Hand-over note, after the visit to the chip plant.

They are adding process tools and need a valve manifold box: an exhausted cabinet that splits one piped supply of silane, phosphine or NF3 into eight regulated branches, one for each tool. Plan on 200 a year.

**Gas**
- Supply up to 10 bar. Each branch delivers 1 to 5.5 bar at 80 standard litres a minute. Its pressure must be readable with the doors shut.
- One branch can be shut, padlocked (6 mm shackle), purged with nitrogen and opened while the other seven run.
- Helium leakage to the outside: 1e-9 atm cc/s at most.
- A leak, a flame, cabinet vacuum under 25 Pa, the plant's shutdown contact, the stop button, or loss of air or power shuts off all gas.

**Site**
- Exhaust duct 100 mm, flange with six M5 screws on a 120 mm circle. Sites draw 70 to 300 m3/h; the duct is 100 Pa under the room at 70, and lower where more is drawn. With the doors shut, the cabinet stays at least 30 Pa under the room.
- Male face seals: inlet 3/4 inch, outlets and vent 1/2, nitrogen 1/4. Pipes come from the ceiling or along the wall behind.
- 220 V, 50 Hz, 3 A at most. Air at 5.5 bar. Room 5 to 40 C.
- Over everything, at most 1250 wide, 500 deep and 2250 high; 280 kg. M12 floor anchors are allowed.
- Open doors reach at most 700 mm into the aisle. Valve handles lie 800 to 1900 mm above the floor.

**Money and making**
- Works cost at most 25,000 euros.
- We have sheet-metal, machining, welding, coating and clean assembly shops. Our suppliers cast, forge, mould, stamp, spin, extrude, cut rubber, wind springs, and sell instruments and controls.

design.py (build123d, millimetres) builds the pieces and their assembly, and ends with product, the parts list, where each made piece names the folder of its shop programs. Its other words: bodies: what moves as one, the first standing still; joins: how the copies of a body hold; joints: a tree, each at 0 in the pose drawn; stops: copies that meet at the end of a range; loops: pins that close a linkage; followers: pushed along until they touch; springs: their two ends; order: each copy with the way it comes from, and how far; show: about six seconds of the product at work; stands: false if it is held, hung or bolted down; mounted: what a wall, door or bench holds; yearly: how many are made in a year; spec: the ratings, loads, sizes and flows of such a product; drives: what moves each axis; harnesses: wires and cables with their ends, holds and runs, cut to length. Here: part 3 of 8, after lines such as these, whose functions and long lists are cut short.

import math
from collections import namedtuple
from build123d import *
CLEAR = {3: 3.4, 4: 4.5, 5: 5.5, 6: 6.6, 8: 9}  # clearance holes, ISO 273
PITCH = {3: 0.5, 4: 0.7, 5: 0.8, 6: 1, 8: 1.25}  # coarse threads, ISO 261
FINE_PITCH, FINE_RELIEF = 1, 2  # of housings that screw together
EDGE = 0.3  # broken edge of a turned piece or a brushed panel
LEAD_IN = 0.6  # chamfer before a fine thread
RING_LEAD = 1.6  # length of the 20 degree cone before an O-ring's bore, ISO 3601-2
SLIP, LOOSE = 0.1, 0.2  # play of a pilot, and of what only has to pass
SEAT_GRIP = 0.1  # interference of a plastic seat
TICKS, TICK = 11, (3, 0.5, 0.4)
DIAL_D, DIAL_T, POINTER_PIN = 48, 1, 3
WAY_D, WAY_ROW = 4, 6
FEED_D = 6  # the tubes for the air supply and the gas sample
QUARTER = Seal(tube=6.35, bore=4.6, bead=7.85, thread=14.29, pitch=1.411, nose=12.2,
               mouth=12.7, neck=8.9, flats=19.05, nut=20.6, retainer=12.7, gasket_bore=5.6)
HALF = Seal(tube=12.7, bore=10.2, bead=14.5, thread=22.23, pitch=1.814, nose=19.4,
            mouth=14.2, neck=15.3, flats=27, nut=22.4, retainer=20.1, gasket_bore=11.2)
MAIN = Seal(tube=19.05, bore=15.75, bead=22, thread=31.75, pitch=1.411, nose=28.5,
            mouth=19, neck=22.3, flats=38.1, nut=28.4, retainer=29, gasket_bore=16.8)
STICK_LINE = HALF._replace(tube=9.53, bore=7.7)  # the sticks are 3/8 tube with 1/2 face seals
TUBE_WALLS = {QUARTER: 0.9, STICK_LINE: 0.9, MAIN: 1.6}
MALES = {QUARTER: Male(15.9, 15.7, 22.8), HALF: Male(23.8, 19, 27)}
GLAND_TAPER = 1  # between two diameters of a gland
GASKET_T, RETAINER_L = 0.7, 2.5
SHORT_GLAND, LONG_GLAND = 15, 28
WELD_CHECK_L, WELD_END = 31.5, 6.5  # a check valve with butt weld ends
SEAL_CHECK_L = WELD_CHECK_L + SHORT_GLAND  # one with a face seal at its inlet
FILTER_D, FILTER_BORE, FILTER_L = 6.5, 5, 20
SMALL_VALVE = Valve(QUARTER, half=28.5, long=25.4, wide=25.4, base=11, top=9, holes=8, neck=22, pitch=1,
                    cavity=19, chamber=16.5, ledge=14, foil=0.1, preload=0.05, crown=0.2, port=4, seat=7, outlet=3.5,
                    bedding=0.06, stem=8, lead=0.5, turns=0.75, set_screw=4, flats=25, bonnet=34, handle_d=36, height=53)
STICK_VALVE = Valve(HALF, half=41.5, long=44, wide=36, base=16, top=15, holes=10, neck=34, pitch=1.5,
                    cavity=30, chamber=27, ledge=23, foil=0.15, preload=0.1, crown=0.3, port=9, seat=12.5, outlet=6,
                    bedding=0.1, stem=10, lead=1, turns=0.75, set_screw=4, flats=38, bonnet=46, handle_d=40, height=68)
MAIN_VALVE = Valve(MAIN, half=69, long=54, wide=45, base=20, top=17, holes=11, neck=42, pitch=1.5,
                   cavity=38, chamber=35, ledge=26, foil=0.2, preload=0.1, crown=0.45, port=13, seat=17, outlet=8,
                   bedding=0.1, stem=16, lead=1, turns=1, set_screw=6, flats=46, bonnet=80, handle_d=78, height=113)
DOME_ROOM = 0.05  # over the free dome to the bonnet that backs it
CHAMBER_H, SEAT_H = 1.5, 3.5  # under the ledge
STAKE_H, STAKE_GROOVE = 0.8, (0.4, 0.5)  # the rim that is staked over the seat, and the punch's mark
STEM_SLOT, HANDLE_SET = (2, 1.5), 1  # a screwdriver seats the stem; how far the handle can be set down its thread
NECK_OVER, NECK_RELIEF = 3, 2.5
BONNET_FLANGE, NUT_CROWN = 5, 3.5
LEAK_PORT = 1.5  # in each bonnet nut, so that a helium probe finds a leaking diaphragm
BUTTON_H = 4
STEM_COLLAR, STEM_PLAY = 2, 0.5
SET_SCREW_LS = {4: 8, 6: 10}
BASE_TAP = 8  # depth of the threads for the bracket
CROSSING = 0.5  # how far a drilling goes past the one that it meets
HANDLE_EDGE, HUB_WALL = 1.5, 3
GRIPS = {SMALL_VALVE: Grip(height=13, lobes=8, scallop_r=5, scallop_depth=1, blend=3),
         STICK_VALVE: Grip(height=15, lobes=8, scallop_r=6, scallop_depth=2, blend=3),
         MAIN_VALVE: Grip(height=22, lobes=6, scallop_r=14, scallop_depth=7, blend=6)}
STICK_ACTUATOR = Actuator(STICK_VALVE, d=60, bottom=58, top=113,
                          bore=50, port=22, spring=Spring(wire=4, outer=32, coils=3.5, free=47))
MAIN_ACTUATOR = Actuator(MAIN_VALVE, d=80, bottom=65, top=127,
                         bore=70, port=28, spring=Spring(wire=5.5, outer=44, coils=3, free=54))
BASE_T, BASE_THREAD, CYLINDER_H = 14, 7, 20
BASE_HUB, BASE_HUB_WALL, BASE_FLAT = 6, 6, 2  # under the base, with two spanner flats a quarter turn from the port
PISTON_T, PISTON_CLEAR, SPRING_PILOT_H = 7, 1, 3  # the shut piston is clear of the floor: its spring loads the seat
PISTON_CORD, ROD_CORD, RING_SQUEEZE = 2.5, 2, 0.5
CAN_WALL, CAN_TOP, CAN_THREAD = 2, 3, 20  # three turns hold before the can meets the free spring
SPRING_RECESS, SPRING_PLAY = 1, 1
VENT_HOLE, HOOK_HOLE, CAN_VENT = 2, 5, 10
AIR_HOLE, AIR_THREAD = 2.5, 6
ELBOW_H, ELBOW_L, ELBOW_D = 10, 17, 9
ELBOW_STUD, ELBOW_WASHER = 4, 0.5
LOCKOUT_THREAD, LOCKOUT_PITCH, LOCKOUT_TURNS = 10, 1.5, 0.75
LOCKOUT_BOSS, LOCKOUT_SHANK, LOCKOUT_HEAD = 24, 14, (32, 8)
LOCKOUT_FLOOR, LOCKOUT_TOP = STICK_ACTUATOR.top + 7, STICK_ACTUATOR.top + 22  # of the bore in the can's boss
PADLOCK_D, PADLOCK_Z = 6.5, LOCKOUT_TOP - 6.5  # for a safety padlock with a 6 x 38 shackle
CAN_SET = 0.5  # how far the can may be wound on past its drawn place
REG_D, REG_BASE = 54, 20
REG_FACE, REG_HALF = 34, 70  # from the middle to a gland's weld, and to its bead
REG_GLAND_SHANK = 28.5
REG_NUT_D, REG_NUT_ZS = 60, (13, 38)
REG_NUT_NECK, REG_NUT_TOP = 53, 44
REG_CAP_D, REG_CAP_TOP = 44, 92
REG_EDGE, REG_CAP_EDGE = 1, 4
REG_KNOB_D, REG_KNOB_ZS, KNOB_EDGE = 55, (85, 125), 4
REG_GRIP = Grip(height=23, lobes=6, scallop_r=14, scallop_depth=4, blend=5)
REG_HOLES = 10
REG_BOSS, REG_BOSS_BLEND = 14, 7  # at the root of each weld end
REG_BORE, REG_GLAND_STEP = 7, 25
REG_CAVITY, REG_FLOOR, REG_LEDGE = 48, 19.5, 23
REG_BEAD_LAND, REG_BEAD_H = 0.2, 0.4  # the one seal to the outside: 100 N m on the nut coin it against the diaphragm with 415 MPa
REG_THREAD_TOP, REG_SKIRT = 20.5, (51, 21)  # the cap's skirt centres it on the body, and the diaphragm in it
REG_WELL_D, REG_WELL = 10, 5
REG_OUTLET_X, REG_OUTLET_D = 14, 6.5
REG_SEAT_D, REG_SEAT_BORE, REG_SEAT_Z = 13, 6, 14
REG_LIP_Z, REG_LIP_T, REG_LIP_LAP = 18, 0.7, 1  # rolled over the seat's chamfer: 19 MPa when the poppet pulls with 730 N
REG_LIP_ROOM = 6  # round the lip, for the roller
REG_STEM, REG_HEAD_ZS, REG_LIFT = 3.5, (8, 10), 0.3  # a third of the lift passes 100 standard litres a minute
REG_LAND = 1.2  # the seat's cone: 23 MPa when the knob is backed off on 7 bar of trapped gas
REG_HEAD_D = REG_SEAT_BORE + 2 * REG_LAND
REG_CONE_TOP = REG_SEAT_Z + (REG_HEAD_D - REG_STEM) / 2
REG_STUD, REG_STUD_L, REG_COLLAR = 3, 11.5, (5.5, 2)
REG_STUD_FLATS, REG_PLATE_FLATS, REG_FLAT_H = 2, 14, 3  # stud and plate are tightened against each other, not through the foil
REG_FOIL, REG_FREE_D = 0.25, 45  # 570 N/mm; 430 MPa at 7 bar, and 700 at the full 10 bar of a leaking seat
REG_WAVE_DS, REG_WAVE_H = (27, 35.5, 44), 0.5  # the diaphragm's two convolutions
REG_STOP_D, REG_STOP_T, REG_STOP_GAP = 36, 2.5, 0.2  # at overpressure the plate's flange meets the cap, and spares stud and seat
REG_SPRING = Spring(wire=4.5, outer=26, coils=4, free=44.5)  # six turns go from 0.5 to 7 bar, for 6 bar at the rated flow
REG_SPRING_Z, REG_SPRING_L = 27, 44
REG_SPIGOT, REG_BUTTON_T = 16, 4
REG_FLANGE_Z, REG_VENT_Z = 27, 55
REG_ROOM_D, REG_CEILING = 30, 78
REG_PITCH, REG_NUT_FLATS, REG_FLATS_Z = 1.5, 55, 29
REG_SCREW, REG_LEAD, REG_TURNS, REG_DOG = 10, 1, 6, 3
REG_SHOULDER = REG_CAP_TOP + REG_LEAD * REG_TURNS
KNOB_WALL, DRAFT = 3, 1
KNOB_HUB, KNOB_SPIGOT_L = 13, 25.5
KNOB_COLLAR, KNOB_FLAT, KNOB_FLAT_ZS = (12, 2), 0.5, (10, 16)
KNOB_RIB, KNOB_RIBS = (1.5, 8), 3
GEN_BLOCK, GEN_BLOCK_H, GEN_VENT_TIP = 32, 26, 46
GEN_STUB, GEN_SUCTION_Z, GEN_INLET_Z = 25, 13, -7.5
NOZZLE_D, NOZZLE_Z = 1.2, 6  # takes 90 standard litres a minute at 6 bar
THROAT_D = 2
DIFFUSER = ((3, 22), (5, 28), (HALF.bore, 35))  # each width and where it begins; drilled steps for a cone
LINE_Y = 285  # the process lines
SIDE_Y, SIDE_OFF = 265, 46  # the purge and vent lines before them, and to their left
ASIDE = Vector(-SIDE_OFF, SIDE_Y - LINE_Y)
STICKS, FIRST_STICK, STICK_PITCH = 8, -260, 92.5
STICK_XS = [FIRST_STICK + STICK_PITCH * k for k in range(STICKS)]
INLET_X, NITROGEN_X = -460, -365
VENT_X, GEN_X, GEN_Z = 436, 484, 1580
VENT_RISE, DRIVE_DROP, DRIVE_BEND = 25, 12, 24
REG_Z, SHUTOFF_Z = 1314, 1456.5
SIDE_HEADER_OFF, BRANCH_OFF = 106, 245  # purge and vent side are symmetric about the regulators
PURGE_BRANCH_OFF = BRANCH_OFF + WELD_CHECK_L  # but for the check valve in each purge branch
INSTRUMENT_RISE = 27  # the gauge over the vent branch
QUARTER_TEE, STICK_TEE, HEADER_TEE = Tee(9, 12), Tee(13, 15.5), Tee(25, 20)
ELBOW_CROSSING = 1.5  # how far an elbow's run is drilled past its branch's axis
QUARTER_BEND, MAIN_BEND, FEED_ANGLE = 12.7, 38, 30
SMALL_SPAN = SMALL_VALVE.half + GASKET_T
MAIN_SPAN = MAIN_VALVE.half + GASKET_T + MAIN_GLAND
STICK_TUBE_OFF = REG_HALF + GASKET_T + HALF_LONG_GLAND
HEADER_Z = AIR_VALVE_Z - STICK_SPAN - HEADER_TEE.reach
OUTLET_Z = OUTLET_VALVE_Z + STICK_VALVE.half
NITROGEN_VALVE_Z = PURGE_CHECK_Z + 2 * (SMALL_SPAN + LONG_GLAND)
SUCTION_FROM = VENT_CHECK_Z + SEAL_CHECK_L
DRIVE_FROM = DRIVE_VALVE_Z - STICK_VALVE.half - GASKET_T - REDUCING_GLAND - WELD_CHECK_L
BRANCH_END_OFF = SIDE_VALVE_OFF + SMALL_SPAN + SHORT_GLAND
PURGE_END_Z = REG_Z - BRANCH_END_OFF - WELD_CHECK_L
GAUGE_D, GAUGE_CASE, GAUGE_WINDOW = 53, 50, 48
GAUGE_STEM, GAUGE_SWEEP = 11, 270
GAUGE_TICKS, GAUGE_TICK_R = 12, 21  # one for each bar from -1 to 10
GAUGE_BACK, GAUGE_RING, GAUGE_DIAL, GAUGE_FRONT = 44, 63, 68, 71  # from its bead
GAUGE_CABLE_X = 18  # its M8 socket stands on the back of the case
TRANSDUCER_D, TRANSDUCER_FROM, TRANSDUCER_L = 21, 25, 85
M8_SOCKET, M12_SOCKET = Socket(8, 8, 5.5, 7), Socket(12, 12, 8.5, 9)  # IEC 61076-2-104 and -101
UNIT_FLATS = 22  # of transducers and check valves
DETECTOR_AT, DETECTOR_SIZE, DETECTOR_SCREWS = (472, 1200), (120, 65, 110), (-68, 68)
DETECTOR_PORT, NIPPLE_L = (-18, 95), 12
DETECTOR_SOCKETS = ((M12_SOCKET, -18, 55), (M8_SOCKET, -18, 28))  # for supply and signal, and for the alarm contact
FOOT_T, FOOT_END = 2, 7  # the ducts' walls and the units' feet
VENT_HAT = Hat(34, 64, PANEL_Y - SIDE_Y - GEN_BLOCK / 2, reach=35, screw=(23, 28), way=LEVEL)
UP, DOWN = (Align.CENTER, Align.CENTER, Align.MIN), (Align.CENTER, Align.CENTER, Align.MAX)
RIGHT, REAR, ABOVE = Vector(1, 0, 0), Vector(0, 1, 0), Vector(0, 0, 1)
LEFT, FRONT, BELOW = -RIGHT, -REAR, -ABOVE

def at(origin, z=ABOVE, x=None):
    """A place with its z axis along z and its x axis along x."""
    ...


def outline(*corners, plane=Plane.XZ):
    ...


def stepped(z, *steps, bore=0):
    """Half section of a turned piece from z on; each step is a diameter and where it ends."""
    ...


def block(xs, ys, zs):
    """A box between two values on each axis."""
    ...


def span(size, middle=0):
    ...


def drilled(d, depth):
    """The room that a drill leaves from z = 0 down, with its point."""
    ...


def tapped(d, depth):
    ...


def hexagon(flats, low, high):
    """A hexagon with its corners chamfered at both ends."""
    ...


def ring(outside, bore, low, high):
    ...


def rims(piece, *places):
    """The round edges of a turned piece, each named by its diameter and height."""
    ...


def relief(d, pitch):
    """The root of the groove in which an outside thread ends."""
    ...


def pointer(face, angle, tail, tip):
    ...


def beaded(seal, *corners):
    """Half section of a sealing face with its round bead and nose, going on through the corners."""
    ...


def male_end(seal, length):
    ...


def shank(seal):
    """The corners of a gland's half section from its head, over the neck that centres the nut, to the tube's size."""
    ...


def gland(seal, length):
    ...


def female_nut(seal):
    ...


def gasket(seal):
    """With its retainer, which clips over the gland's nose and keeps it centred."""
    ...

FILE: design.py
def port_cap(seal):
    """Keeps the nitrogen charge in the lines until they are connected."""
    with BuildPart() as cap:
        add(hexagon(seal.flats, -seal.mouth, seal.nut - seal.mouth))
        revolve(stepped(-seal.mouth, (seal.thread, -GASKET_T)), Axis.Z, mode=Mode.SUBTRACT)
    return cap.part


def make_quarter_cap():
    return port_cap(QUARTER)


def make_half_cap():
    return port_cap(HALF)


def make_main_cap():
    return port_cap(MAIN)


def make_gasket_filter():
    """A sintered cup on a face-seal gasket; it stands in the gland's bore."""
    with BuildPart() as cup:
        add(gasket(HALF))
        revolve(stepped(-GASKET_T, (HALF.bead, 0), (FILTER_D, FILTER_L)), Axis.Z)
        revolve(stepped(-GASKET_T, (FILTER_BORE, FILTER_L)), Axis.Z, mode=Mode.SUBTRACT)
    return cup.part


# ======== Weld fittings (run along z, branch to +x) and tubes

def branch_bore(run, branch):
    return min(branch.bore, run.bore - SLIP)


def weld_fitting(size, run, branch, through=True):
    with BuildPart() as fitting:
        Box(size.block, size.block, size.block)
        ends = [(BELOW, run), (RIGHT, branch)] + [(ABOVE, run)] * through
        for way, seal in ends:
            with Locations(at((0, 0, 0), way)):
                Cylinder(seal.tube / 2, size.reach, align=UP)
        with Locations(at(BELOW * size.reach, BELOW)):
            add(drilled(run.bore, 2 * size.reach if through else size.reach + ELBOW_CROSSING), mode=Mode.SUBTRACT)
        with Locations(at(RIGHT * size.reach, RIGHT)):
            add(drilled(branch_bore(run, branch), size.reach), mode=Mode.SUBTRACT)
    return fitting.part


def make_quarter_tee():
    return weld_fitting(QUARTER_TEE, QUARTER, QUARTER)


def make_quarter_elbow():
    return weld_fitting(QUARTER_TEE, QUARTER, QUARTER, through=False)


def make_stick_tee():
    return weld_fitting(STICK_TEE, STICK_LINE, QUARTER)


def make_stick_double_tee():
    """In the product's axes: one branch slants to the side valve, and one above it looks to the front for the gauge."""
    half, reach = STICK_TEE.block / 2, STICK_TEE.reach
    branches = (at(ASIDE.normalized() * reach, ASIDE, ABOVE), at(FRONT * reach + ABOVE * INSTRUMENT_RISE, FRONT))
    with BuildPart() as fitting:
        add(block((-reach, half), (-half, half), (-half, INSTRUMENT_RISE + half)))
        split(bisect_by=Plane(branches[0]).offset(half - reach), keep=Keep.BOTTOM)
        revolve(stepped(-reach, (STICK_LINE.tube, INSTRUMENT_RISE + reach)), Axis.Z)
        with Locations(*branches):
            Cylinder(QUARTER.tube / 2, reach - half, align=DOWN)
            add(drilled(QUARTER.bore, reach), mode=Mode.SUBTRACT)
        Hole(STICK_LINE.bore / 2)
    return fitting.part


def make_header_tee():
    return weld_fitting(HEADER_TEE, MAIN, STICK_LINE)


def make_header_tap_tee():
    return weld_fitting(HEADER_TEE, MAIN, QUARTER)


def make_header_elbow():
    return weld_fitting(HEADER_TEE, MAIN, STICK_LINE, through=False)


def straight_tube(seal, length):
    return ring(seal.tube, seal.tube - 2 * TUBE_WALLS[seal], 0, length)


def tube_section(seal):
    with BuildSketch() as section:
        Circle(seal.tube / 2)
        Circle(seal.tube / 2 - TUBE_WALLS[seal], mode=Mode.SUBTRACT)
    return section.sketch

def bent_tube(seal, first, second, radius, angle=90):
    """Along z to the corner at first, then turned by the angle toward x for second."""
    turn = math.radians(angle)
    with BuildPart() as tube:
        with BuildLine() as path:
            FilletPolyline((0, 0, 0), (0, 0, first), (second * math.sin(turn), 0, first + second * math.cos(turn)), radius=radius)
        sweep(tube_section(seal), path.wire())
    return tube.part


def make_stick_tube():
    return straight_tube(STICK_LINE, BRANCH_OFF - STICK_TEE.reach - STICK_TUBE_OFF)


def make_stick_inlet_tube():
    return straight_tube(STICK_LINE, PURGE_BRANCH_OFF - STICK_TEE.reach - STICK_TUBE_OFF)


def make_branch_tube():
    return bent_tube(QUARTER, ASIDE.length - STICK_TEE.reach, BRANCH_OFF - BRANCH_END_OFF, QUARTER_BEND)


def make_side_header_tube():
    return straight_tube(QUARTER, STICK_PITCH - 2 * QUARTER_TEE.reach)


def make_header_tube():
    return straight_tube(MAIN, STICK_PITCH - 2 * HEADER_TEE.reach)


def make_header_nipple():
    return straight_tube(MAIN, STICK_XS[0] - NITROGEN_X - 4 * HEADER_TEE.reach)


def make_down_pipe():
    return bent_tube(MAIN, SHUTOFF_Z - MAIN_SPAN - HEADER_Z, NITROGEN_X - INLET_X - HEADER_TEE.reach, MAIN_BEND)


def make_purge_drop_tube():
    return straight_tube(QUARTER, PURGE_END_Z - HEADER_Z - HEADER_TEE.reach)


def make_purge_feed_tube():
    turn, offset = math.radians(FEED_ANGLE), LINE_Y - SIDE_Y
    slanted = offset / math.sin(turn) - QUARTER_TEE.reach
    level = FIRST_STICK - SIDE_OFF - QUARTER_TEE.reach - NITROGEN_X - offset / math.tan(turn)
    return bent_tube(QUARTER, slanted, level, QUARTER_BEND, FEED_ANGLE)


def make_purge_inlet_tube():
    return straight_tube(QUARTER, OUTLET_Z - LONG_GLAND - NITROGEN_VALVE_Z - SMALL_SPAN - SHORT_GLAND)


def make_vent_riser_tube():
    return bent_tube(QUARTER, VENT_X - STICK_XS[-1] + SIDE_OFF - QUARTER_TEE.reach, VENT_RISE, QUARTER_BEND)


def make_suction_tube():
    return bent_tube(QUARTER, GEN_Z + GEN_SUCTION_Z - SUCTION_FROM, GEN_X - GEN_STUB - VENT_X, QUARTER_BEND)


def make_drive_tube():
    with BuildPart() as tube:
        with BuildLine(Plane.XZ) as path:
            Line((0, 0), (0, DRIVE_DROP))
            CenterArc((DRIVE_BEND, DRIVE_DROP), DRIVE_BEND, 180, -180)
            Line((2 * DRIVE_BEND, DRIVE_DROP), (2 * DRIVE_BEND, DRIVE_FROM - OUTLET_Z + LONG_GLAND))
        sweep(tube_section(QUARTER), path.wire())
    return tube.part


# ======== Diaphragm valves, drawn open

def stroke(v):
    return v.lead * v.turns


def rim_z(v):
    """The top of the diaphragm's rim."""
    return v.ledge + v.foil


def push_z(v):
    """Where stem or piston rod bears on the button."""
    return rim_z(v) + stroke(v) + BUTTON_H


def guide(v):
    """The bore in which the button slides."""
    return v.stem + 2


def barrel(v):
    return v.stem + 6


def outlet_x(v):
    return (v.seat + v.chamber) / 4


def neck_thread_zs(v):
    return v.top + NECK_RELIEF, v.ledge + NECK_OVER


def nut_thread_zs(v):
    return v.top + 1, rim_z(v) + BONNET_FLANGE - NECK_RELIEF


def spigot(stem):
    return math.floor(0.75 * stem)


def set_screw_at(v):
    """The set screw's outer end, when its cup bites the stem above the thread."""
    return Vector(relief(v.stem, v.lead) / 2 + SET_SCREW_LS[v.set_screw], 0, v.height - v.stem / 2 - v.set_screw - 1)


def handle_z(v):
    """The handle's underside. It meets the bonnet as the valve shuts, so that more torque doesn't reach the seat."""
    return v.bonnet + stroke(v)


def handle_thread_zs(v):
    return handle_z(v), handle_z(v) + spigot(v.stem) + HANDLE_SET


def base_holes(apart, base):
    return [(side * apart, side * apart, -base) for side in (-1, 1)]


def valve_blank(v):
    """The body as it is machined, before the seat is staked in."""
    root, top = neck_thread_zs(v)
    with BuildPart() as body:
        add(block(span(v.long), span(v.wide), (-v.base, v.top)))
        revolve(stepped(v.top, (relief(v.neck, v.pitch), root), (v.neck, top)), Axis.Z)
        chamfer(rims(body, (v.neck, top)), 0.7 * v.pitch)
        for way, depth in ((LEFT, v.half), (RIGHT, v.half - outlet_x(v))):
            with Locations(at(way * v.half, -way)):
                add(male_end(v.seal, v.half - v.long / 2))
            with Locations(at(way * v.half, way)):
                add(drilled(v.seal.bore, depth), mode=Mode.SUBTRACT)
        revolve(stepped(v.ledge - SEAT_H, (v.seat, v.ledge - CHAMBER_H), (v.chamber, v.ledge), (v.cavity, top)), Axis.Z, mode=Mode.SUBTRACT)
        for x, d in ((0, v.port), (outlet_x(v), v.outlet)):
            with Locations((x, 0, v.ledge)):
                add(drilled(d, v.ledge + CROSSING), mode=Mode.SUBTRACT)
        with Locations(*[at(place, BELOW) for place in base_holes(v.holes, v.base)]):
            add(tapped(5, BASE_TAP), mode=Mode.SUBTRACT)
    return body.part


def seat_flank(v):
    """The two ends of the seat's cone. At the end of the button's stroke the foil has bedded into its top."""
    top = v.ledge + v.bedding + v.crown * (v.port / (guide(v) - SLIP)) ** 2
    return Vector(v.seat / 2, v.ledge - CHAMBER_H - STAKE_H), Vector((v.seat + v.port) / 4, top)


def valve_body(v):
    (foot, land), (wide, deep), floor = seat_flank(v), STAKE_GROOVE, v.ledge - CHAMBER_H
    lip, mark = foot + (land - foot) * (STAKE_H / (land.Y - foot.Y)), foot.X + SLIP / 2
    with BuildPart() as body:
        add(valve_blank(v))
        revolve(outline(foot, (foot.X, floor), lip), Axis.Z)
        revolve(outline((mark, floor), (mark + wide, floor - deep), (mark + wide, floor)), Axis.Z, mode=Mode.SUBTRACT)
    return body.part


def valve_seat(v):
    (foot, land), low, r = seat_flank(v), v.ledge - SEAT_H, (v.seat + SEAT_GRIP) / 2
    shoulder = foot + (land - foot) * ((r - foot.X) / (land.X - foot.X))
    with BuildPart() as seat:
        revolve(outline((v.port / 2, low), (r, low), shoulder, land, (v.port / 2, land.Y)), Axis.Z)
        chamfer(rims(seat, (v.seat, low)), EDGE)
    return seat.part


def domed(v, z, r, back, room=0):
    """A disc with its back at that height, whose face at z has the diaphragm's crown."""
    crown = (0, z + stroke(v) + v.preload + room)
    with BuildPart() as disc:
        with BuildSketch(Plane.XZ):
            with BuildLine():
                TangentArc(crown, (v.chamber / 2, z), tangent=(1, 0))
                Polyline((v.chamber / 2, z), (r, z), (r, back), (0, back), crown)
            make_face()
        revolve(axis=Axis.Z)
    return disc.part


def valve_diaphragm(v):
    with BuildPart() as diaphragm:
        add(domed(v, rim_z(v), v.cavity / 2 - SLIP, 0))
        add(domed(v, v.ledge, v.cavity, -1), mode=Mode.SUBTRACT)
    return diaphragm.part


def valve_button(v):
    """Its crowned face rolls the diaphragm down onto the seat."""
    r, low = (guide(v) - SLIP) / 2, push_z(v) - BUTTON_H
    with BuildPart() as button:
        with BuildSketch(Plane.XZ):
            with BuildLine():
                crown = TangentArc((0, low), (r, low + v.crown), tangent=(1, 0))
                Polyline(crown @ 1, (r, push_z(v)), (0, push_z(v)), crown @ 0)
            make_face()
        revolve(axis=Axis.Z)
    return button.part


def bonnet(v, top, *bore):
    """Its flange clamps the diaphragm's rim, its hollow face backs the dome, and its lower bore guides the button."""
    with BuildPart() as piece:
        revolve(stepped(rim_z(v), (v.cavity - SLIP, rim_z(v) + BONNET_FLANGE), (barrel(v), top)), Axis.Z)
        chamfer(rims(piece, (v.cavity, rim_z(v))), EDGE / 2)
        chamfer(rims(piece, (barrel(v), top)), LEAD_IN)
        revolve(stepped(rim_z(v), (guide(v), push_z(v) + STEM_COLLAR), *bore), Axis.Z, mode=Mode.SUBTRACT)
        add(domed(v, rim_z(v), v.cavity, 0, DOME_ROOM), mode=Mode.SUBTRACT)
    return piece.part


def stem_thread_zs(v):
    low = push_z(v) + STEM_COLLAR
    return low, min(low + 1.75 * v.stem, v.bonnet)


def hand_bonnet(v):
    top = stem_thread_zs(v)[1]
    above_thread = [(v.stem + STEM_PLAY, v.bonnet)] if top < v.bonnet else []
    return bonnet(v, v.bonnet, (v.stem, top), *above_thread)


def bonnet_nut(v):
    (low, run_out), shoulder = nut_thread_zs(v), rim_z(v) + BONNET_FLANGE
    top = shoulder + NUT_CROWN
    with BuildPart() as nut:
        add(hexagon(v.flats, low, top))
        revolve(stepped(low, (v.neck, run_out), (v.neck + LOOSE, shoulder), (barrel(v) + LOOSE, top)), Axis.Z, mode=Mode.SUBTRACT)
        with Locations(at((0, 0, (run_out + shoulder) / 2), REAR)):
            Cylinder(LEAK_PORT / 2, v.flats, align=UP, mode=Mode.SUBTRACT)
    return nut.part


def valve_stem(v):
    """Its collar keeps it from being screwed out; its thread runs on into the handle."""
    collar, root = push_z(v) + STEM_COLLAR, relief(v.stem, v.lead)
    lead_in = (v.stem - root) / 2
    shoulder, top = handle_thread_zs(v)[1] - HANDLE_SET - lead_in, v.height - v.stem / 2 - HANDLE_SET
    with BuildPart() as stem:
        revolve(stepped(push_z(v), (guide(v) - 3 * SLIP, collar), (root, collar + FINE_RELIEF), (v.stem, shoulder), (root, top)), Axis.Z)
        with Locations((0, 0, shoulder)):
            Cone(v.stem / 2, root / 2, lead_in, align=UP)
        chamfer(rims(stem, (guide(v), push_z(v)), (root, top)), EDGE)
        with Locations((0, 0, top)):
            Box(v.stem, *STEM_SLOT, align=DOWN, mode=Mode.SUBTRACT)
    return stem.part


def grip_outline(v):
    """Round lobes between scallops, the first of which lies on x."""
    grip = GRIPS[v]
    with BuildSketch() as section:
        Circle(v.handle_d / 2)
        with PolarLocations(v.handle_d / 2 + grip.scallop_r - grip.scallop_depth, grip.lobes):
            Circle(grip.scallop_r, mode=Mode.SUBTRACT)
        fillet(section.vertices(), grip.blend)
    return section.sketch


def valve_handle(v):
    (low, thread_top), screw = handle_thread_zs(v), set_screw_at(v)
    with BuildPart() as handle:
        revolve(stepped(low, (barrel(v) + 2 * HUB_WALL, v.height - GRIPS[v].height), (v.handle_d, v.height)), Axis.Z)
        chamfer(handle.edges().filter_by(GeomType.CIRCLE).group_by(SortBy.RADIUS)[-1], HANDLE_EDGE)
        extrude(grip_outline(v), amount=v.height, mode=Mode.INTERSECT)
        with Locations(at((0, 0, low), BELOW)):
            add(drilled(v.stem - v.lead, v.height - v.stem / 2 - low), mode=Mode.SUBTRACT)
            Cylinder(v.stem / 2, thread_top - low, align=DOWN, mode=Mode.SUBTRACT)
        with Locations(at((v.handle_d / 2, 0, screw.Z), RIGHT)):
            add(drilled(CLEAR[v.set_screw], v.handle_d / 2 - screw.X), mode=Mode.SUBTRACT)
            Cylinder(v.set_screw / 2, v.handle_d / 2, align=DOWN, mode=Mode.SUBTRACT)
    return handle.part


def make_small_valve_body():
    return valve_body(SMALL_VALVE)


def make_small_valve_seat():
    return valve_seat(SMALL_VALVE)


def make_small_valve_diaphragm():
    return valve_diaphragm(SMALL_VALVE)


def make_small_valve_button():
    return valve_button(SMALL_VALVE)


def make_small_valve_bonnet():
    return hand_bonnet(SMALL_VALVE)


def make_small_valve_nut():
    return bonnet_nut(SMALL_VALVE)


def make_small_valve_stem():
    return valve_stem(SMALL_VALVE)


def make_small_valve_handle():
    return valve_handle(SMALL_VALVE)


def make_stick_valve_body():
    return valve_body(STICK_VALVE)


def make_stick_valve_seat():
    return valve_seat(STICK_VALVE)


def make_stick_valve_diaphragm():
    return valve_diaphragm(STICK_VALVE)


def make_stick_valve_button():
    return valve_button(STICK_VALVE)


def make_stick_valve_bonnet():
    return hand_bonnet(STICK_VALVE)


def make_stick_valve_nut():
    return bonnet_nut(STICK_VALVE)


def make_stick_valve_stem():
    return valve_stem(STICK_VALVE)


def make_stick_valve_handle():
    return valve_handle(STICK_VALVE)


def make_main_valve_body():
    return valve_body(MAIN_VALVE)


def make_main_valve_seat():
    return valve_seat(MAIN_VALVE)


def make_main_valve_diaphragm():
    return valve_diaphragm(MAIN_VALVE)


def make_main_valve_button():
    return valve_button(MAIN_VALVE)


def make_main_valve_bonnet():
    return hand_bonnet(MAIN_VALVE)


def make_main_valve_nut():
    return bonnet_nut(MAIN_VALVE)


def make_main_valve_stem():
    return valve_stem(MAIN_VALVE)


def make_main_valve_handle():
    return valve_handle(MAIN_VALVE)


# ======== Air actuators: a spring shuts the valve, air under the piston opens it

def piston_z(a):
    """The underside of the piston's disc."""
    return a.bottom + BASE_T + stroke(a.valve) + PISTON_CLEAR


def spring_zs(a):
    return piston_z(a) + PISTON_T, a.top - CAN_TOP


def rod_ring_z(a):
    return a.bottom + (BASE_THREAD + BASE_T + stroke(a.valve)) / 2


def groove_root(d, cord):
    return d - 2 * (cord - RING_SQUEEZE)


def ring_grooves(a):
    """For the O-rings of piston and rod: the diameter that is sealed, the groove's root, and its ends."""
    rings = ((a.bore, piston_z(a) + PISTON_T / 2, PISTON_CORD), (a.valve.stem, rod_ring_z(a), ROD_CORD))
    return [(d, groove_root(d, cord), span(1.4 * cord, z)) for d, z, cord in rings]


def can_thread(a):
    return a.d - 2 * CAN_WALL


def actuator_bonnet(a):
    return bonnet(a.valve, a.bottom + BASE_THREAD, (a.valve.stem + LOOSE, a.bottom + BASE_THREAD))


def base_hub(a):
    return barrel(a.valve) + 2 * BASE_HUB_WALL


def actuator_base(a):
    """The cylinder and its floor in one, so that no air reaches the can's greased thread. Its hub is set in thread locker."""
    d, rod, seat, hub, low = can_thread(a), a.valve.stem, a.bottom + BASE_THREAD, base_hub(a), a.bottom - BASE_HUB
    floor, rim = a.bottom + BASE_T, a.bottom + BASE_T + CYLINDER_H
    inside = stepped(low, (barrel(a.valve), seat - FINE_RELIEF), (barrel(a.valve) + LOOSE, seat), (rod, floor), (a.bore, rim))
    with BuildPart() as base:
        revolve(stepped(low, (hub, a.bottom), (d, a.bottom + CAN_THREAD), (relief(d, FINE_PITCH), rim)), Axis.Z)
        revolve(inside, Axis.Z, mode=Mode.SUBTRACT)
        chamfer(rims(base, (d, a.bottom), (hub, low)), LEAD_IN)
        chamfer(rims(base, (d, a.bottom + CAN_THREAD)), EDGE)
        for bore, mouth in ((rod, floor), (a.bore, rim)):
            with Locations((0, 0, mouth)):
                Cone(bore / 2, bore / 2 + LEAD_IN, RING_LEAD, align=DOWN, mode=Mode.SUBTRACT)
        for side in (-1, 1):
            add(block(span(hub), (side * (hub / 2 - BASE_FLAT), side * hub), (low, a.bottom)), mode=Mode.SUBTRACT)
        with Locations(at((a.port, 0, a.bottom), BELOW)):
            add(tapped(5, AIR_THREAD), mode=Mode.SUBTRACT)
            Hole(AIR_HOLE / 2)
    return base.part


def actuator_piston(a):
    """Rod and disc; above them the spring's pilot, and the post that meets the can when the valve is open."""
    rod, low, (seat, ceiling) = a.valve.stem, piston_z(a), spring_zs(a)
    post, pilot = rod + 4, a.spring.outer - 2 * a.spring.wire - SPRING_PLAY
    steps = [(rod - SLIP, low), (a.bore - LOOSE, seat), (pilot, seat + SPRING_PILOT_H), (post, ceiling)]
    with BuildPart() as piston:
        revolve(stepped(push_z(a.valve), *steps), Axis.Z)
        chamfer(rims(piston, (rod, push_z(a.valve)), (a.bore, low), (a.bore, seat), (post, ceiling)), EDGE)
        for d, root, ends in ring_grooves(a):
            add(ring(d, root, *ends), mode=Mode.SUBTRACT)
    return piston.part


def actuator_can(a, spare=0):
    d, run_out, ceiling = can_thread(a), a.bottom + CAN_THREAD, spring_zs(a)[1]
    skirt = [(d, run_out), (d + LOOSE, run_out + FINE_RELIEF), (d - FINE_PITCH, a.bottom + BASE_T + CYLINDER_H + spare)]
    spring_room = [(a.bore, ceiling - SPRING_RECESS), (a.spring.outer + SPRING_PLAY, ceiling)]
    with BuildPart() as can:
        revolve(stepped(a.bottom, (a.d, a.top)), Axis.Z)
        chamfer(can.edges().filter_by(GeomType.CIRCLE), 2 * EDGE)
        revolve(stepped(a.bottom, *skirt, *spring_room), Axis.Z, mode=Mode.SUBTRACT)
        with Locations(at((0, 0, a.top - CAN_VENT), RIGHT)):
            Cylinder(HOOK_HOLE / 2, a.d, align=UP, mode=Mode.SUBTRACT)  # takes a pin spanner and vents the spring's room
    return can.part


def coil(spring, fitted):
    """The room that the coils take."""
    return ring(spring.outer, spring.outer - 2 * spring.wire, 0, fitted)


def o_ring(bore, cord):
    with BuildPart() as piece:
        Torus((bore + cord) / 2, cord / 2)
    return piece.part


def make_stick_actuator_bonnet():
    return actuator_bonnet(STICK_ACTUATOR)


def make_stick_actuator_base():
    return actuator_base(STICK_ACTUATOR)


def make_stick_actuator_piston():
    return actuator_piston(STICK_ACTUATOR)


def make_stick_actuator_can():
    return actuator_can(STICK_ACTUATOR)


def make_lockable_actuator_can():
    """With its screw home it is wound on, in thread locker, until the screw meets the shut piston, and 10 degrees more."""
    a = STICK_ACTUATOR
    bore = stepped(a.top - CAN_TOP, (LOCKOUT_THREAD, LOCKOUT_FLOOR), (LOCKOUT_SHANK + LOOSE, LOCKOUT_TOP))
    with BuildPart() as can:
        add(actuator_can(a, CAN_SET))
        revolve(stepped(a.top, (LOCKOUT_BOSS, LOCKOUT_TOP)), Axis.Z)
        chamfer(rims(can, (LOCKOUT_BOSS, LOCKOUT_TOP)), 2 * EDGE)
        revolve(bore, Axis.Z, mode=Mode.SUBTRACT)
        with Locations(at((0, 0, PADLOCK_Z), RIGHT)):
            Hole(PADLOCK_D / 2)
    return can.part


def make_lockout_screw():
    """Drawn home, with its head on the can's boss: only there do the holes for the padlock meet."""
    (head, head_h), shoulder = LOCKOUT_HEAD, LOCKOUT_FLOOR + STEM_PLAY
    tip = spring_zs(STICK_ACTUATOR)[1] - stroke(STICK_VALVE)
    threaded = [(LOCKOUT_THREAD, shoulder - NECK_RELIEF), (relief(LOCKOUT_THREAD, LOCKOUT_PITCH), shoulder)]
    with BuildPart() as screw:
        revolve(stepped(tip, *threaded, (LOCKOUT_SHANK, LOCKOUT_TOP), (head, LOCKOUT_TOP + head_h)), Axis.Z)
        chamfer(rims(screw, (LOCKOUT_THREAD, tip), (head, LOCKOUT_TOP), (head, LOCKOUT_TOP + head_h)), 0.7 * LOCKOUT_PITCH)
        with Locations(at((0, 0, PADLOCK_Z), RIGHT)):
            Hole(PADLOCK_D / 2)
    return screw.part  # the head's knurl is drawn plain


def make_stick_actuator_spring():
    low, high = spring_zs(STICK_ACTUATOR)
    return coil(STICK_ACTUATOR.spring, high - low)


def make_stick_piston_ring():
    return o_ring(groove_root(STICK_ACTUATOR.bore, PISTON_CORD), PISTON_CORD)


def make_stick_rod_ring():
    return o_ring(groove_root(STICK_VALVE.stem, ROD_CORD), ROD_CORD)


def make_main_actuator_bonnet():
    return actuator_bonnet(MAIN_ACTUATOR)


def make_main_actuator_base():
    return actuator_base(MAIN_ACTUATOR)


def make_main_actuator_piston():
    return actuator_piston(MAIN_ACTUATOR)


def make_main_actuator_can():
    return actuator_can(MAIN_ACTUATOR)


def make_main_actuator_spring():
    low, high = spring_zs(MAIN_ACTUATOR)
    return coil(MAIN_ACTUATOR.spring, high - low)


def make_main_piston_ring():
    return o_ring(groove_root(MAIN_ACTUATOR.bore, PISTON_CORD), PISTON_CORD)


def make_main_rod_ring():
    return o_ring(groove_root(MAIN_VALVE.stem, ROD_CORD), ROD_CORD)


def push_in_fitting(*ways):
    """An M5 stud with its captive sealing washer, and a swivel with a socket and release ring along each way."""
    with BuildPart() as fitting:
        revolve(stepped(-ELBOW_STUD, (5, 0), (ELBOW_D - 1.2, ELBOW_WASHER), (ELBOW_D - 1.5, 4), (ELBOW_D, ELBOW_H + 5)), Axis.Z)
        add(hexagon(ELBOW_D - 1, ELBOW_WASHER, 3.5))
        with Locations(*[at((0, 0, ELBOW_H), way) for way in ways]):
            Cylinder(ELBOW_D / 2 - 0.25, ELBOW_L - 2, align=UP)
            Cylinder(WAY_D / 2 + 1, ELBOW_L, align=UP)
            Cylinder(WAY_D / 2, ELBOW_L, align=UP, mode=Mode.SUBTRACT)
        revolve(stepped(-ELBOW_STUD, (AIR_HOLE, ELBOW_H + 1)), Axis.Z, mode=Mode.SUBTRACT)
    return fitting.part


def make_air_elbow():
    return push_in_fitting(RIGHT)


def make_static_port():
    return push_in_fitting(LEFT, RIGHT)


# ======== Tied-diaphragm regulator, drawn at its lowest setting, shut by its outlet pressure

def regulator_core():
    """The body as it is turned about its own axis, without the weld ends."""
    run_out, rim, r = REG_NUT_ZS[0] - 2 * REG_PITCH, REG_LEDGE - REG_BEAD_H, REG_FREE_D / 2
    outside = [(REG_D, run_out), (relief(REG_D, REG_PITCH), REG_NUT_ZS[0]), (REG_D, REG_THREAD_TOP), (REG_CAVITY - SLIP, rim)]
    inner, outer = r + REG_BEAD_H, r + REG_BEAD_H + REG_BEAD_LAND
    with BuildPart() as body:
        revolve(stepped(-REG_BASE, *outside), Axis.Z)
        chamfer(rims(body, (REG_D, -REG_BASE), (REG_D, REG_THREAD_TOP)), REG_EDGE)
        revolve(stepped(-REG_WELL, (REG_WELL_D, REG_SEAT_Z), (REG_SEAT_D, REG_FLOOR), (REG_FREE_D, rim)), Axis.Z, mode=Mode.SUBTRACT)
        revolve(outline((r, rim), (outer + REG_BEAD_H, rim), (outer, REG_LEDGE), (inner, REG_LEDGE)), Axis.Z)
    return body.part


def regulator_bosses():
    with BuildSketch() as plan:
        Circle(REG_D / 2)
        Rectangle(2 * REG_FACE, REG_BOSS)
        fillet(plan.vertices().filter_by(lambda corner: abs(corner.X) < REG_FACE - WELD_END), REG_BOSS_BLEND)
    return plan.sketch


def regulator_blank():
    """The body as it is machined. Its weld ends are cut from the solid, and stand clear of the body for the orbital head."""
    lip = REG_SEAT_D + 2 * REG_LIP_T
    with BuildPart() as body:
        add(regulator_core())
        add(ring(lip + 2 * REG_LIP_ROOM, lip, REG_LIP_Z, REG_FLOOR), mode=Mode.SUBTRACT)
        with BuildSketch():
            add(regulator_bosses())
            Rectangle(2 * (REG_FACE - WELD_END), 2 * REG_D, mode=Mode.INTERSECT)
            Circle(REG_CAVITY / 2, mode=Mode.SUBTRACT)
        extrude(amount=REG_BOSS / 2, both=True)
        for way, depth in ((LEFT, REG_FACE), (RIGHT, REG_FACE - REG_OUTLET_X)):
            with Locations(at(way * REG_FACE, way)):
                Cylinder(STICK_LINE.tube / 2, WELD_END, align=DOWN)
                add(drilled(REG_BORE, depth), mode=Mode.SUBTRACT)
        with Locations((REG_OUTLET_X, 0, REG_FLOOR)):
            add(drilled(REG_OUTLET_D, REG_FLOOR + CROSSING), mode=Mode.SUBTRACT)
        with Locations(*[at(place, BELOW) for place in base_holes(REG_HOLES, REG_BASE)]):
            add(tapped(5, BASE_TAP), mode=Mode.SUBTRACT)
    return body.part


def make_regulator_body():
    """With its lip rolled over the seat."""
    root, tip = Vector(REG_SEAT_D / 2, REG_LIP_Z), Vector(REG_SEAT_D / 2 - REG_LIP_LAP, REG_LIP_Z + REG_LIP_LAP)
    heel, across = root + RIGHT * REG_LIP_T, RIGHT.rotate(Axis.Z, 45) * REG_LIP_T
    with BuildPart() as body:
        add(regulator_blank())
        add(ring(2 * heel.X, REG_SEAT_D, REG_LIP_Z, REG_FLOOR), mode=Mode.SUBTRACT)
        revolve(outline(root, heel, root + across, tip + across, tip), Axis.Z)
    return body.part


def make_regulator_gland():
    length, r = REG_HALF - REG_FACE, STICK_LINE.tube / 2
    weld_end = [(HALF.tube / 2, REG_GLAND_SHANK), (r, REG_GLAND_SHANK + GLAND_TAPER), (r, length)]
    bore = [(REG_BORE / 2, length), (REG_BORE / 2, REG_GLAND_STEP + GLAND_TAPER), (HALF.bore / 2, REG_GLAND_STEP)]
    with BuildPart() as piece:
        revolve(beaded(HALF, *shank(HALF), *weld_end, *bore), Axis.Z)
    return piece.part


def make_regulator_seat():
    top = REG_LIP_Z + REG_LIP_LAP
    with BuildPart() as seat:
        revolve(stepped(REG_SEAT_Z, (REG_SEAT_D + SEAT_GRIP, top), bore=REG_SEAT_BORE), Axis.Z)
        chamfer(rims(seat, (REG_SEAT_D, top)), REG_LIP_LAP + SEAT_GRIP / 2)
        chamfer(rims(seat, (REG_SEAT_D, REG_SEAT_Z)), EDGE)
        chamfer(rims(seat, (REG_SEAT_BORE, REG_SEAT_Z)), REG_LAND)
    return seat.part


def top_flats(across, top):
    """What is milled off the upper end of a regulator's stud or plate for a spanner."""
    return [block((side * across / 2, side * REG_D), span(REG_D), (top - REG_FLAT_H, top)) for side in (-1, 1)]


def make_regulator_poppet():
    """Its cone shuts from below, its tail limits the lift, and its stud ties it to the diaphragm."""
    head, stem, tail, (collar, collar_t) = REG_HEAD_D / 2, REG_STEM / 2, REG_LIFT - REG_WELL, REG_COLLAR
    cones = [(stem, REG_HEAD_ZS[0]), (head, REG_HEAD_ZS[1]), (head, REG_SEAT_Z), (stem, REG_CONE_TOP)]
    with BuildPart() as poppet:
        revolve(outline((0, tail), (stem, tail), *cones, (0, REG_CONE_TOP)), Axis.Z)
        revolve(stepped(REG_CONE_TOP, (REG_STEM, REG_LEDGE - collar_t), (collar, REG_LEDGE), (REG_STUD, REG_LEDGE + REG_STUD_L)), Axis.Z)
        chamfer(poppet.edges().group_by(Axis.Z)[-1], EDGE)
        add(top_flats(REG_STUD_FLATS, REG_LEDGE + REG_STUD_L), mode=Mode.SUBTRACT)
    return poppet.part


def convoluted(z, r, back):
    """A disc with its back at that height, whose face at z has the convolutions of the regulator's diaphragm."""
    radii = [d / 2 for d in REG_WAVE_DS]
    with BuildPart() as disc:
        with BuildSketch(Plane.XZ):
            with BuildLine():
                for wave in zip(radii, radii[1:]):
                    crest = Vector(sum(wave) / 2, z + REG_WAVE_H)
                    for rim in wave:
                        flank = TangentArc((rim, z), (crest + (rim, z)) / 2, tangent=(crest.X - rim, 0))
                        TangentArc(flank @ 1, crest, tangent=flank % 1)
                Polyline((radii[-1], z), (r, z), (r, back), (0, back), (0, z), (radii[0], z))
            make_face()
        revolve(axis=Axis.Z)
    return disc.part


def make_regulator_diaphragm():
    """The convolutions let the middle follow the poppet without stretching the foil."""
    with BuildPart() as diaphragm:
        add(convoluted(REG_LEDGE + REG_FOIL, REG_CAVITY / 2 - SLIP, 0))
        add(convoluted(REG_LEDGE, REG_CAVITY, -1), mode=Mode.SUBTRACT)
        Hole(CLEAR[REG_STUD] / 2)
    return diaphragm.part


def make_regulator_plate():
    top = REG_SPRING_Z + REG_BUTTON_T
    steps = [(REG_SPRING.outer, REG_SPRING_Z - REG_STOP_T), (REG_STOP_D, REG_SPRING_Z), (REG_SPIGOT, top)]
    with BuildPart() as plate:
        revolve(stepped(REG_LEDGE + REG_FOIL, *steps, bore=REG_STUD), Axis.Z)
        chamfer(rims(plate, (REG_SPRING.outer, REG_LEDGE), (REG_SPIGOT, top)), EDGE)
        with Locations(at((0, 0, REG_LEDGE), BELOW)):
            add(drilled(CLEAR[REG_STUD], 3 * PITCH[REG_STUD]), mode=Mode.SUBTRACT)  # clears the run-out of the stud's thread
        add(top_flats(REG_PLATE_FLATS, top), mode=Mode.SUBTRACT)
    return plate.part


def make_regulator_spring():
    return coil(REG_SPRING, REG_SPRING_L)

def make_regulator_button():
    z = REG_SPRING_Z + REG_SPRING_L
    with BuildPart() as button:
        revolve(stepped(z - REG_BUTTON_T, (REG_SPIGOT, z), (REG_ROOM_D - 2 * SLIP, z + REG_BUTTON_T)), Axis.Z)
        chamfer(rims(button, (REG_SPIGOT, z - REG_BUTTON_T), (REG_ROOM_D, z + REG_BUTTON_T)), EDGE)
    return button.part


def make_regulator_cap():
    (skirt, low), stop = REG_SKIRT, REG_SPRING_Z + REG_STOP_GAP
    over_the_foil = [(REG_CAVITY, REG_LEDGE + REG_FOIL), (REG_FREE_D, REG_SPRING_Z - REG_STOP_T), (REG_STOP_D + SPRING_PLAY, stop)]
    with BuildPart() as cap:
        revolve(stepped(low, (skirt, REG_FLANGE_Z), (REG_CAP_D, REG_CAP_TOP)), Axis.Z)
        chamfer(cap.edges().group_by(Axis.Z)[-1], REG_CAP_EDGE)
        revolve(stepped(low, *over_the_foil, (REG_ROOM_D, REG_CEILING), (REG_SCREW, REG_CAP_TOP)), Axis.Z, mode=Mode.SUBTRACT)
        chamfer(rims(cap, (skirt, low), (REG_CAVITY, low)), EDGE)
        with Locations(at((0, 0, REG_VENT_Z), LEFT)):
            Cylinder(VENT_HOLE / 2, REG_CAP_D, align=UP, mode=Mode.SUBTRACT)  # vents the spring's room
    return cap.part


def make_regulator_nut():
    low, high = REG_NUT_ZS
    inside = stepped(low, (REG_D, REG_FLANGE_Z - 2 * REG_PITCH), (REG_D + LOOSE, REG_FLANGE_Z), (REG_CAP_D + LOOSE, REG_NUT_TOP))
    with BuildPart() as nut:
        revolve(stepped(low, (REG_NUT_D, high), (REG_NUT_NECK, REG_NUT_TOP)), Axis.Z)
        chamfer(nut.edges().filter_by(GeomType.CIRCLE).group_by(SortBy.RADIUS)[-1], REG_EDGE)
        revolve(inside, Axis.Z, mode=Mode.SUBTRACT)
        for side in (-1, 1):
            spanner_flat = block(span(REG_NUT_D), (side * REG_NUT_FLATS / 2, side * REG_NUT_D), (REG_FLATS_Z, high))
            add(spanner_flat, mode=Mode.SUBTRACT)
        with Locations(at((0, 0, REG_FLANGE_Z - REG_PITCH), LEFT)):
            Cylinder(LEAK_PORT / 2, REG_NUT_D, align=UP, mode=Mode.SUBTRACT)
    return nut.part


def make_regulator_screw():
    """Its collar, on z = 0, meets the cap at the highest setting; a dog point bears on the spring's button.

    The spigot is knurled for the knob and drawn plain.
    """
    tip, end = REG_SPRING_Z + REG_SPRING_L + REG_BUTTON_T - REG_SHOULDER, spigot(REG_SCREW)
    steps = [(end, tip + REG_DOG), (REG_SCREW, -FINE_RELIEF), (relief(REG_SCREW, REG_LEAD), 0), KNOB_COLLAR]
    with BuildPart() as screw:
        revolve(stepped(tip, *steps, (end - SLIP / 2, KNOB_SPIGOT_L)), Axis.Z)
        chamfer(rims(screw, (REG_SCREW, -FINE_RELIEF)), 0.6 * REG_LEAD)
        chamfer(rims(screw, (end, tip), (end, KNOB_SPIGOT_L)), EDGE)
        add(block((end / 2 - KNOB_FLAT, REG_SCREW), (-REG_SCREW, REG_SCREW), KNOB_FLAT_ZS), mode=Mode.SUBTRACT)
    return screw.part


def knob_body(inset=0):
    """The outside of the knob with its draft, or the room that a wall of inset leaves in it. The flutes end round, before a plain skirt."""
    (low, high), slope = (z - REG_SHOULDER for z in REG_KNOB_ZS), math.tan(math.radians(DRAFT))
    height, r, flute, end = high - inset - low, REG_KNOB_D / 2 - inset, REG_GRIP.scallop_r + inset, high - REG_GRIP.height
    with BuildPart() as finger:
        with BuildSketch(Plane.XZ):
            with BuildLine():
                nose = CenterArc((0, end), flute, -90, 90 - DRAFT)
                Polyline(nose @ 1, nose @ 1 + (nose % 1) * height, (0, end + height), nose @ 0)
            make_face()
        revolve(axis=Axis.Z)
    with BuildPart() as body:
        with Locations((0, 0, low)):
            Cone(r, r - height * slope, height, align=UP)
        with PolarLocations(REG_KNOB_D / 2 + REG_GRIP.scallop_r - REG_GRIP.scallop_depth, REG_GRIP.lobes, 180 / REG_GRIP.lobes):
            add(finger.part, mode=Mode.SUBTRACT)
        fillet(body.edges(Select.NEW).filter_by_position(Axis.Z, low, high - inset - 1), REG_GRIP.blend - inset)
        fillet(body.faces().sort_by(Axis.Z)[-1].edges(), KNOB_EDGE - inset)
    return body.part


def make_regulator_knob():
    """Moulded over the screw's knurled spigot, down to its collar."""
    ceiling, slope, (rib_t, rib_h) = REG_KNOB_ZS[1] - REG_SHOULDER - KNOB_WALL, math.tan(math.radians(DRAFT)), KNOB_RIB
    rib_tip, root, hub_h = rib_t / 2 - rib_h * slope, ceiling + KNOB_WALL / 4, ceiling - KNOB_COLLAR[1]
    section = outline((-rib_tip, root - rib_h), (rib_tip, root - rib_h), (rib_t / 2, root), (-rib_t / 2, root))
    with BuildPart() as knob:
        add(knob_body())
        add(knob_body(KNOB_WALL), mode=Mode.SUBTRACT)
        with Locations((0, 0, ceiling)):
            Cone(KNOB_HUB / 2 - hub_h * slope, KNOB_HUB / 2, hub_h, align=DOWN)
        fillet(rims(knob, (KNOB_HUB, ceiling)), KNOB_WALL / 3)
        rib = extrude(section, amount=(REG_KNOB_D - KNOB_WALL) / 2 - REG_GRIP.scallop_depth, mode=Mode.PRIVATE)
        with PolarLocations(0, KNOB_RIBS):
            add(rib)
        fillet(knob.edges(Select.NEW), KNOB_WALL / 4)
        add(make_regulator_screw(), mode=Mode.SUBTRACT)
    return knob.part


# ======== Vacuum generator: a fixed venturi in one piece, behind an air valve like those of the sticks

def make_generator_body():
    """The nozzle's jet crosses the suction drilling and carries its gas into the throat."""
    with BuildPart() as body:
        Box(GEN_BLOCK, GEN_BLOCK, GEN_BLOCK_H, align=UP)
        Cylinder(STICK_LINE.tube / 2, -GEN_INLET_Z, align=DOWN)
        with Locations(at((0, 0, GEN_VENT_TIP), BELOW)):
            add(male_end(HALF._replace(bore=THROAT_D), GEN_VENT_TIP - GEN_BLOCK_H))
        Hole(NOZZLE_D / 2)
        with Locations((0, 0, GEN_VENT_TIP)):
            for d, z in ((THROAT_D, GEN_SUCTION_Z), *DIFFUSER):
                add(drilled(d, GEN_VENT_TIP - z), mode=Mode.SUBTRACT)
        with Locations(at((0, 0, GEN_INLET_Z), BELOW)):
            add(drilled(STICK_LINE.bore, NOZZLE_Z - GEN_INLET_Z), mode=Mode.SUBTRACT)
        with Locations(at((-GEN_STUB, 0, GEN_SUCTION_Z), LEFT)):
            Cylinder(QUARTER.tube / 2, GEN_STUB - GEN_BLOCK / 2, align=DOWN)
            add(drilled(QUARTER.bore, GEN_STUB + ELBOW_CROSSING), mode=Mode.SUBTRACT)
        with Locations(*[at(place, REAR) for place in generator_holes()]):
            add(tapped(5, BASE_TAP), mode=Mode.SUBTRACT)
    return body.part


def generator_holes():
    return [(x, GEN_BLOCK / 2, GEN_BLOCK_H / 2 + z) for x, z in web_screws(VENT_HAT, SMALL_VALVE.holes)]


# ======== Instruments and units in the gas lines

def make_gauge_case():
    """Its clear window is left undrawn."""
    male = MALES[QUARTER]
    with BuildPart() as case:
        add(male_end(QUARTER, male.start))
        add(hexagon(*male))
        revolve(stepped(male.end, (GAUGE_STEM, GAUGE_BACK), (GAUGE_CASE, GAUGE_RING), (GAUGE_D, GAUGE_FRONT)), Axis.Z)
        chamfer(case.edges().group_by(Axis.Z)[-1], 1)
        revolve(stepped(GAUGE_DIAL - DIAL_T, (POINTER_PIN, GAUGE_DIAL), (GAUGE_WINDOW, GAUGE_FRONT)), Axis.Z, mode=Mode.SUBTRACT)
        with Locations((0, 0, GAUGE_DIAL)), PolarLocations(GAUGE_TICK_R, GAUGE_TICKS, 90 - GAUGE_SWEEP / 2, GAUGE_SWEEP, endpoint=True):
            Box(*TICK, mode=Mode.SUBTRACT)
        with Locations(at((GAUGE_CABLE_X, 0, GAUGE_BACK), BELOW)):
            add(round_socket(M8_SOCKET))
    return case.part


def make_gauge_pointer():
    return pointer(GAUGE_DIAL, 90 + GAUGE_SWEEP / 2, tail=12, tip=GAUGE_TICK_R)


def make_transducer():
    with BuildPart() as transducer:
        add(male_end(QUARTER, MALES[QUARTER].start))
        add(hexagon(UNIT_FLATS, MALES[QUARTER].start, TRANSDUCER_FROM))
        revolve(stepped(TRANSDUCER_FROM, (TRANSDUCER_D, TRANSDUCER_L - M12_SOCKET.length)), Axis.Z)
        with Locations((0, 0, TRANSDUCER_L - M12_SOCKET.length)):
            add(round_socket(M12_SOCKET))
    return transducer.part


def make_check_valve():
    """Passes gas along +z."""
    half = SMALL_VALVE.long / 2
    with BuildPart() as valve:
        add(hexagon(UNIT_FLATS, -half, half))
        Hole(QUARTER.bore / 2)
        for way in (BELOW, ABOVE):
            with Locations(at(way * SMALL_VALVE.half, -way)):
                add(male_end(QUARTER, SMALL_VALVE.half - half))
    return valve.part


def make_drive_check_valve():
    """Passes nitrogen along +z, and keeps vented process gas out of the house line."""
    with BuildPart() as valve:
        revolve(stepped(0, (QUARTER.tube, WELD_CHECK_L)), Axis.Z)
        add(hexagon(UNIT_FLATS, WELD_END, WELD_CHECK_L - WELD_END))
        Hole(QUARTER.bore / 2)
    return valve.part


def make_purge_check_valve():
    """Passes nitrogen along +z, from its gland to its weld end, and keeps process gas out of the purge header."""
    with BuildPart() as valve:
        add(gland(QUARTER, SHORT_GLAND))
        with Locations((0, 0, SHORT_GLAND)):
            add(make_drive_check_valve())
    return valve.part


def make_check_valve_nut():
    return female_nut(QUARTER)


def make_vent_check_valve():
    """Passes gas along +z, from its male face seal to its weld end."""
    start = MALES[QUARTER].start
    with BuildPart() as valve:
        revolve(stepped(start, (QUARTER.tube, SEAL_CHECK_L)), Axis.Z)
        add(hexagon(UNIT_FLATS, start, SEAL_CHECK_L - WELD_END))
        Hole(QUARTER.bore / 2)
        add(male_end(QUARTER, start))
    return valve.part


def mounting_foot(screws, h):
    with BuildPart() as foot:
        Box(screws[1] - screws[0] + 2 * FOOT_END, h, FOOT_T, align=UP)
        with Locations(*[(x, 0) for x in screws]):
            Hole(CLEAR[5] / 2)
    return foot.part


def nipple(line_d, length):
    """The gland or push-in socket of a unit, for a line of that diameter."""
    with BuildPart() as socket:
        revolve(stepped(0, (line_d + 6, length - 2), (line_d + 3, length), bore=line_d), Axis.Z)
    return socket.part


def round_socket(size):
    """For a screwed sensor plug; its pins are left undrawn."""
    with BuildPart() as socket:
        Cylinder(size.d / 2, size.length, align=UP)
        with Locations((0, 0, size.length)):
            Hole(size.bore / 2, size.depth)
    return socket.part


def make_gas_detector():
    """It stands on the panel with x upward."""
    (h, w, d), (port_y, port_z) = DETECTOR_SIZE, DETECTOR_PORT
    with BuildPart() as detector:
        Box(h, w, d, align=UP)
        fillet(detector.edges().filter_by(Axis.Z), 5)
        add(mounting_foot(DETECTOR_SCREWS, 30))
        with Locations((25, 0, d)):
            Box(35, 45, 2, mode=Mode.SUBTRACT)  # display
        with Locations((-10, 0, d)), GridLocations(0, 12, 1, 4):
            Cylinder(4, 1.5, align=UP)  # keys
        with Locations(*[at((way.X * h / 2, way.X * port_y, port_z), way) for way in (LEFT, RIGHT)]):
            add(nipple(FEED_D, NIPPLE_L))  # the sample comes in above, and is let out below into the exhausted cabinet
        for size, y, z in DETECTOR_SOCKETS:
            with Locations(at((-h / 2, y, z), LEFT)):
                add(round_socket(size))
    return detector.part
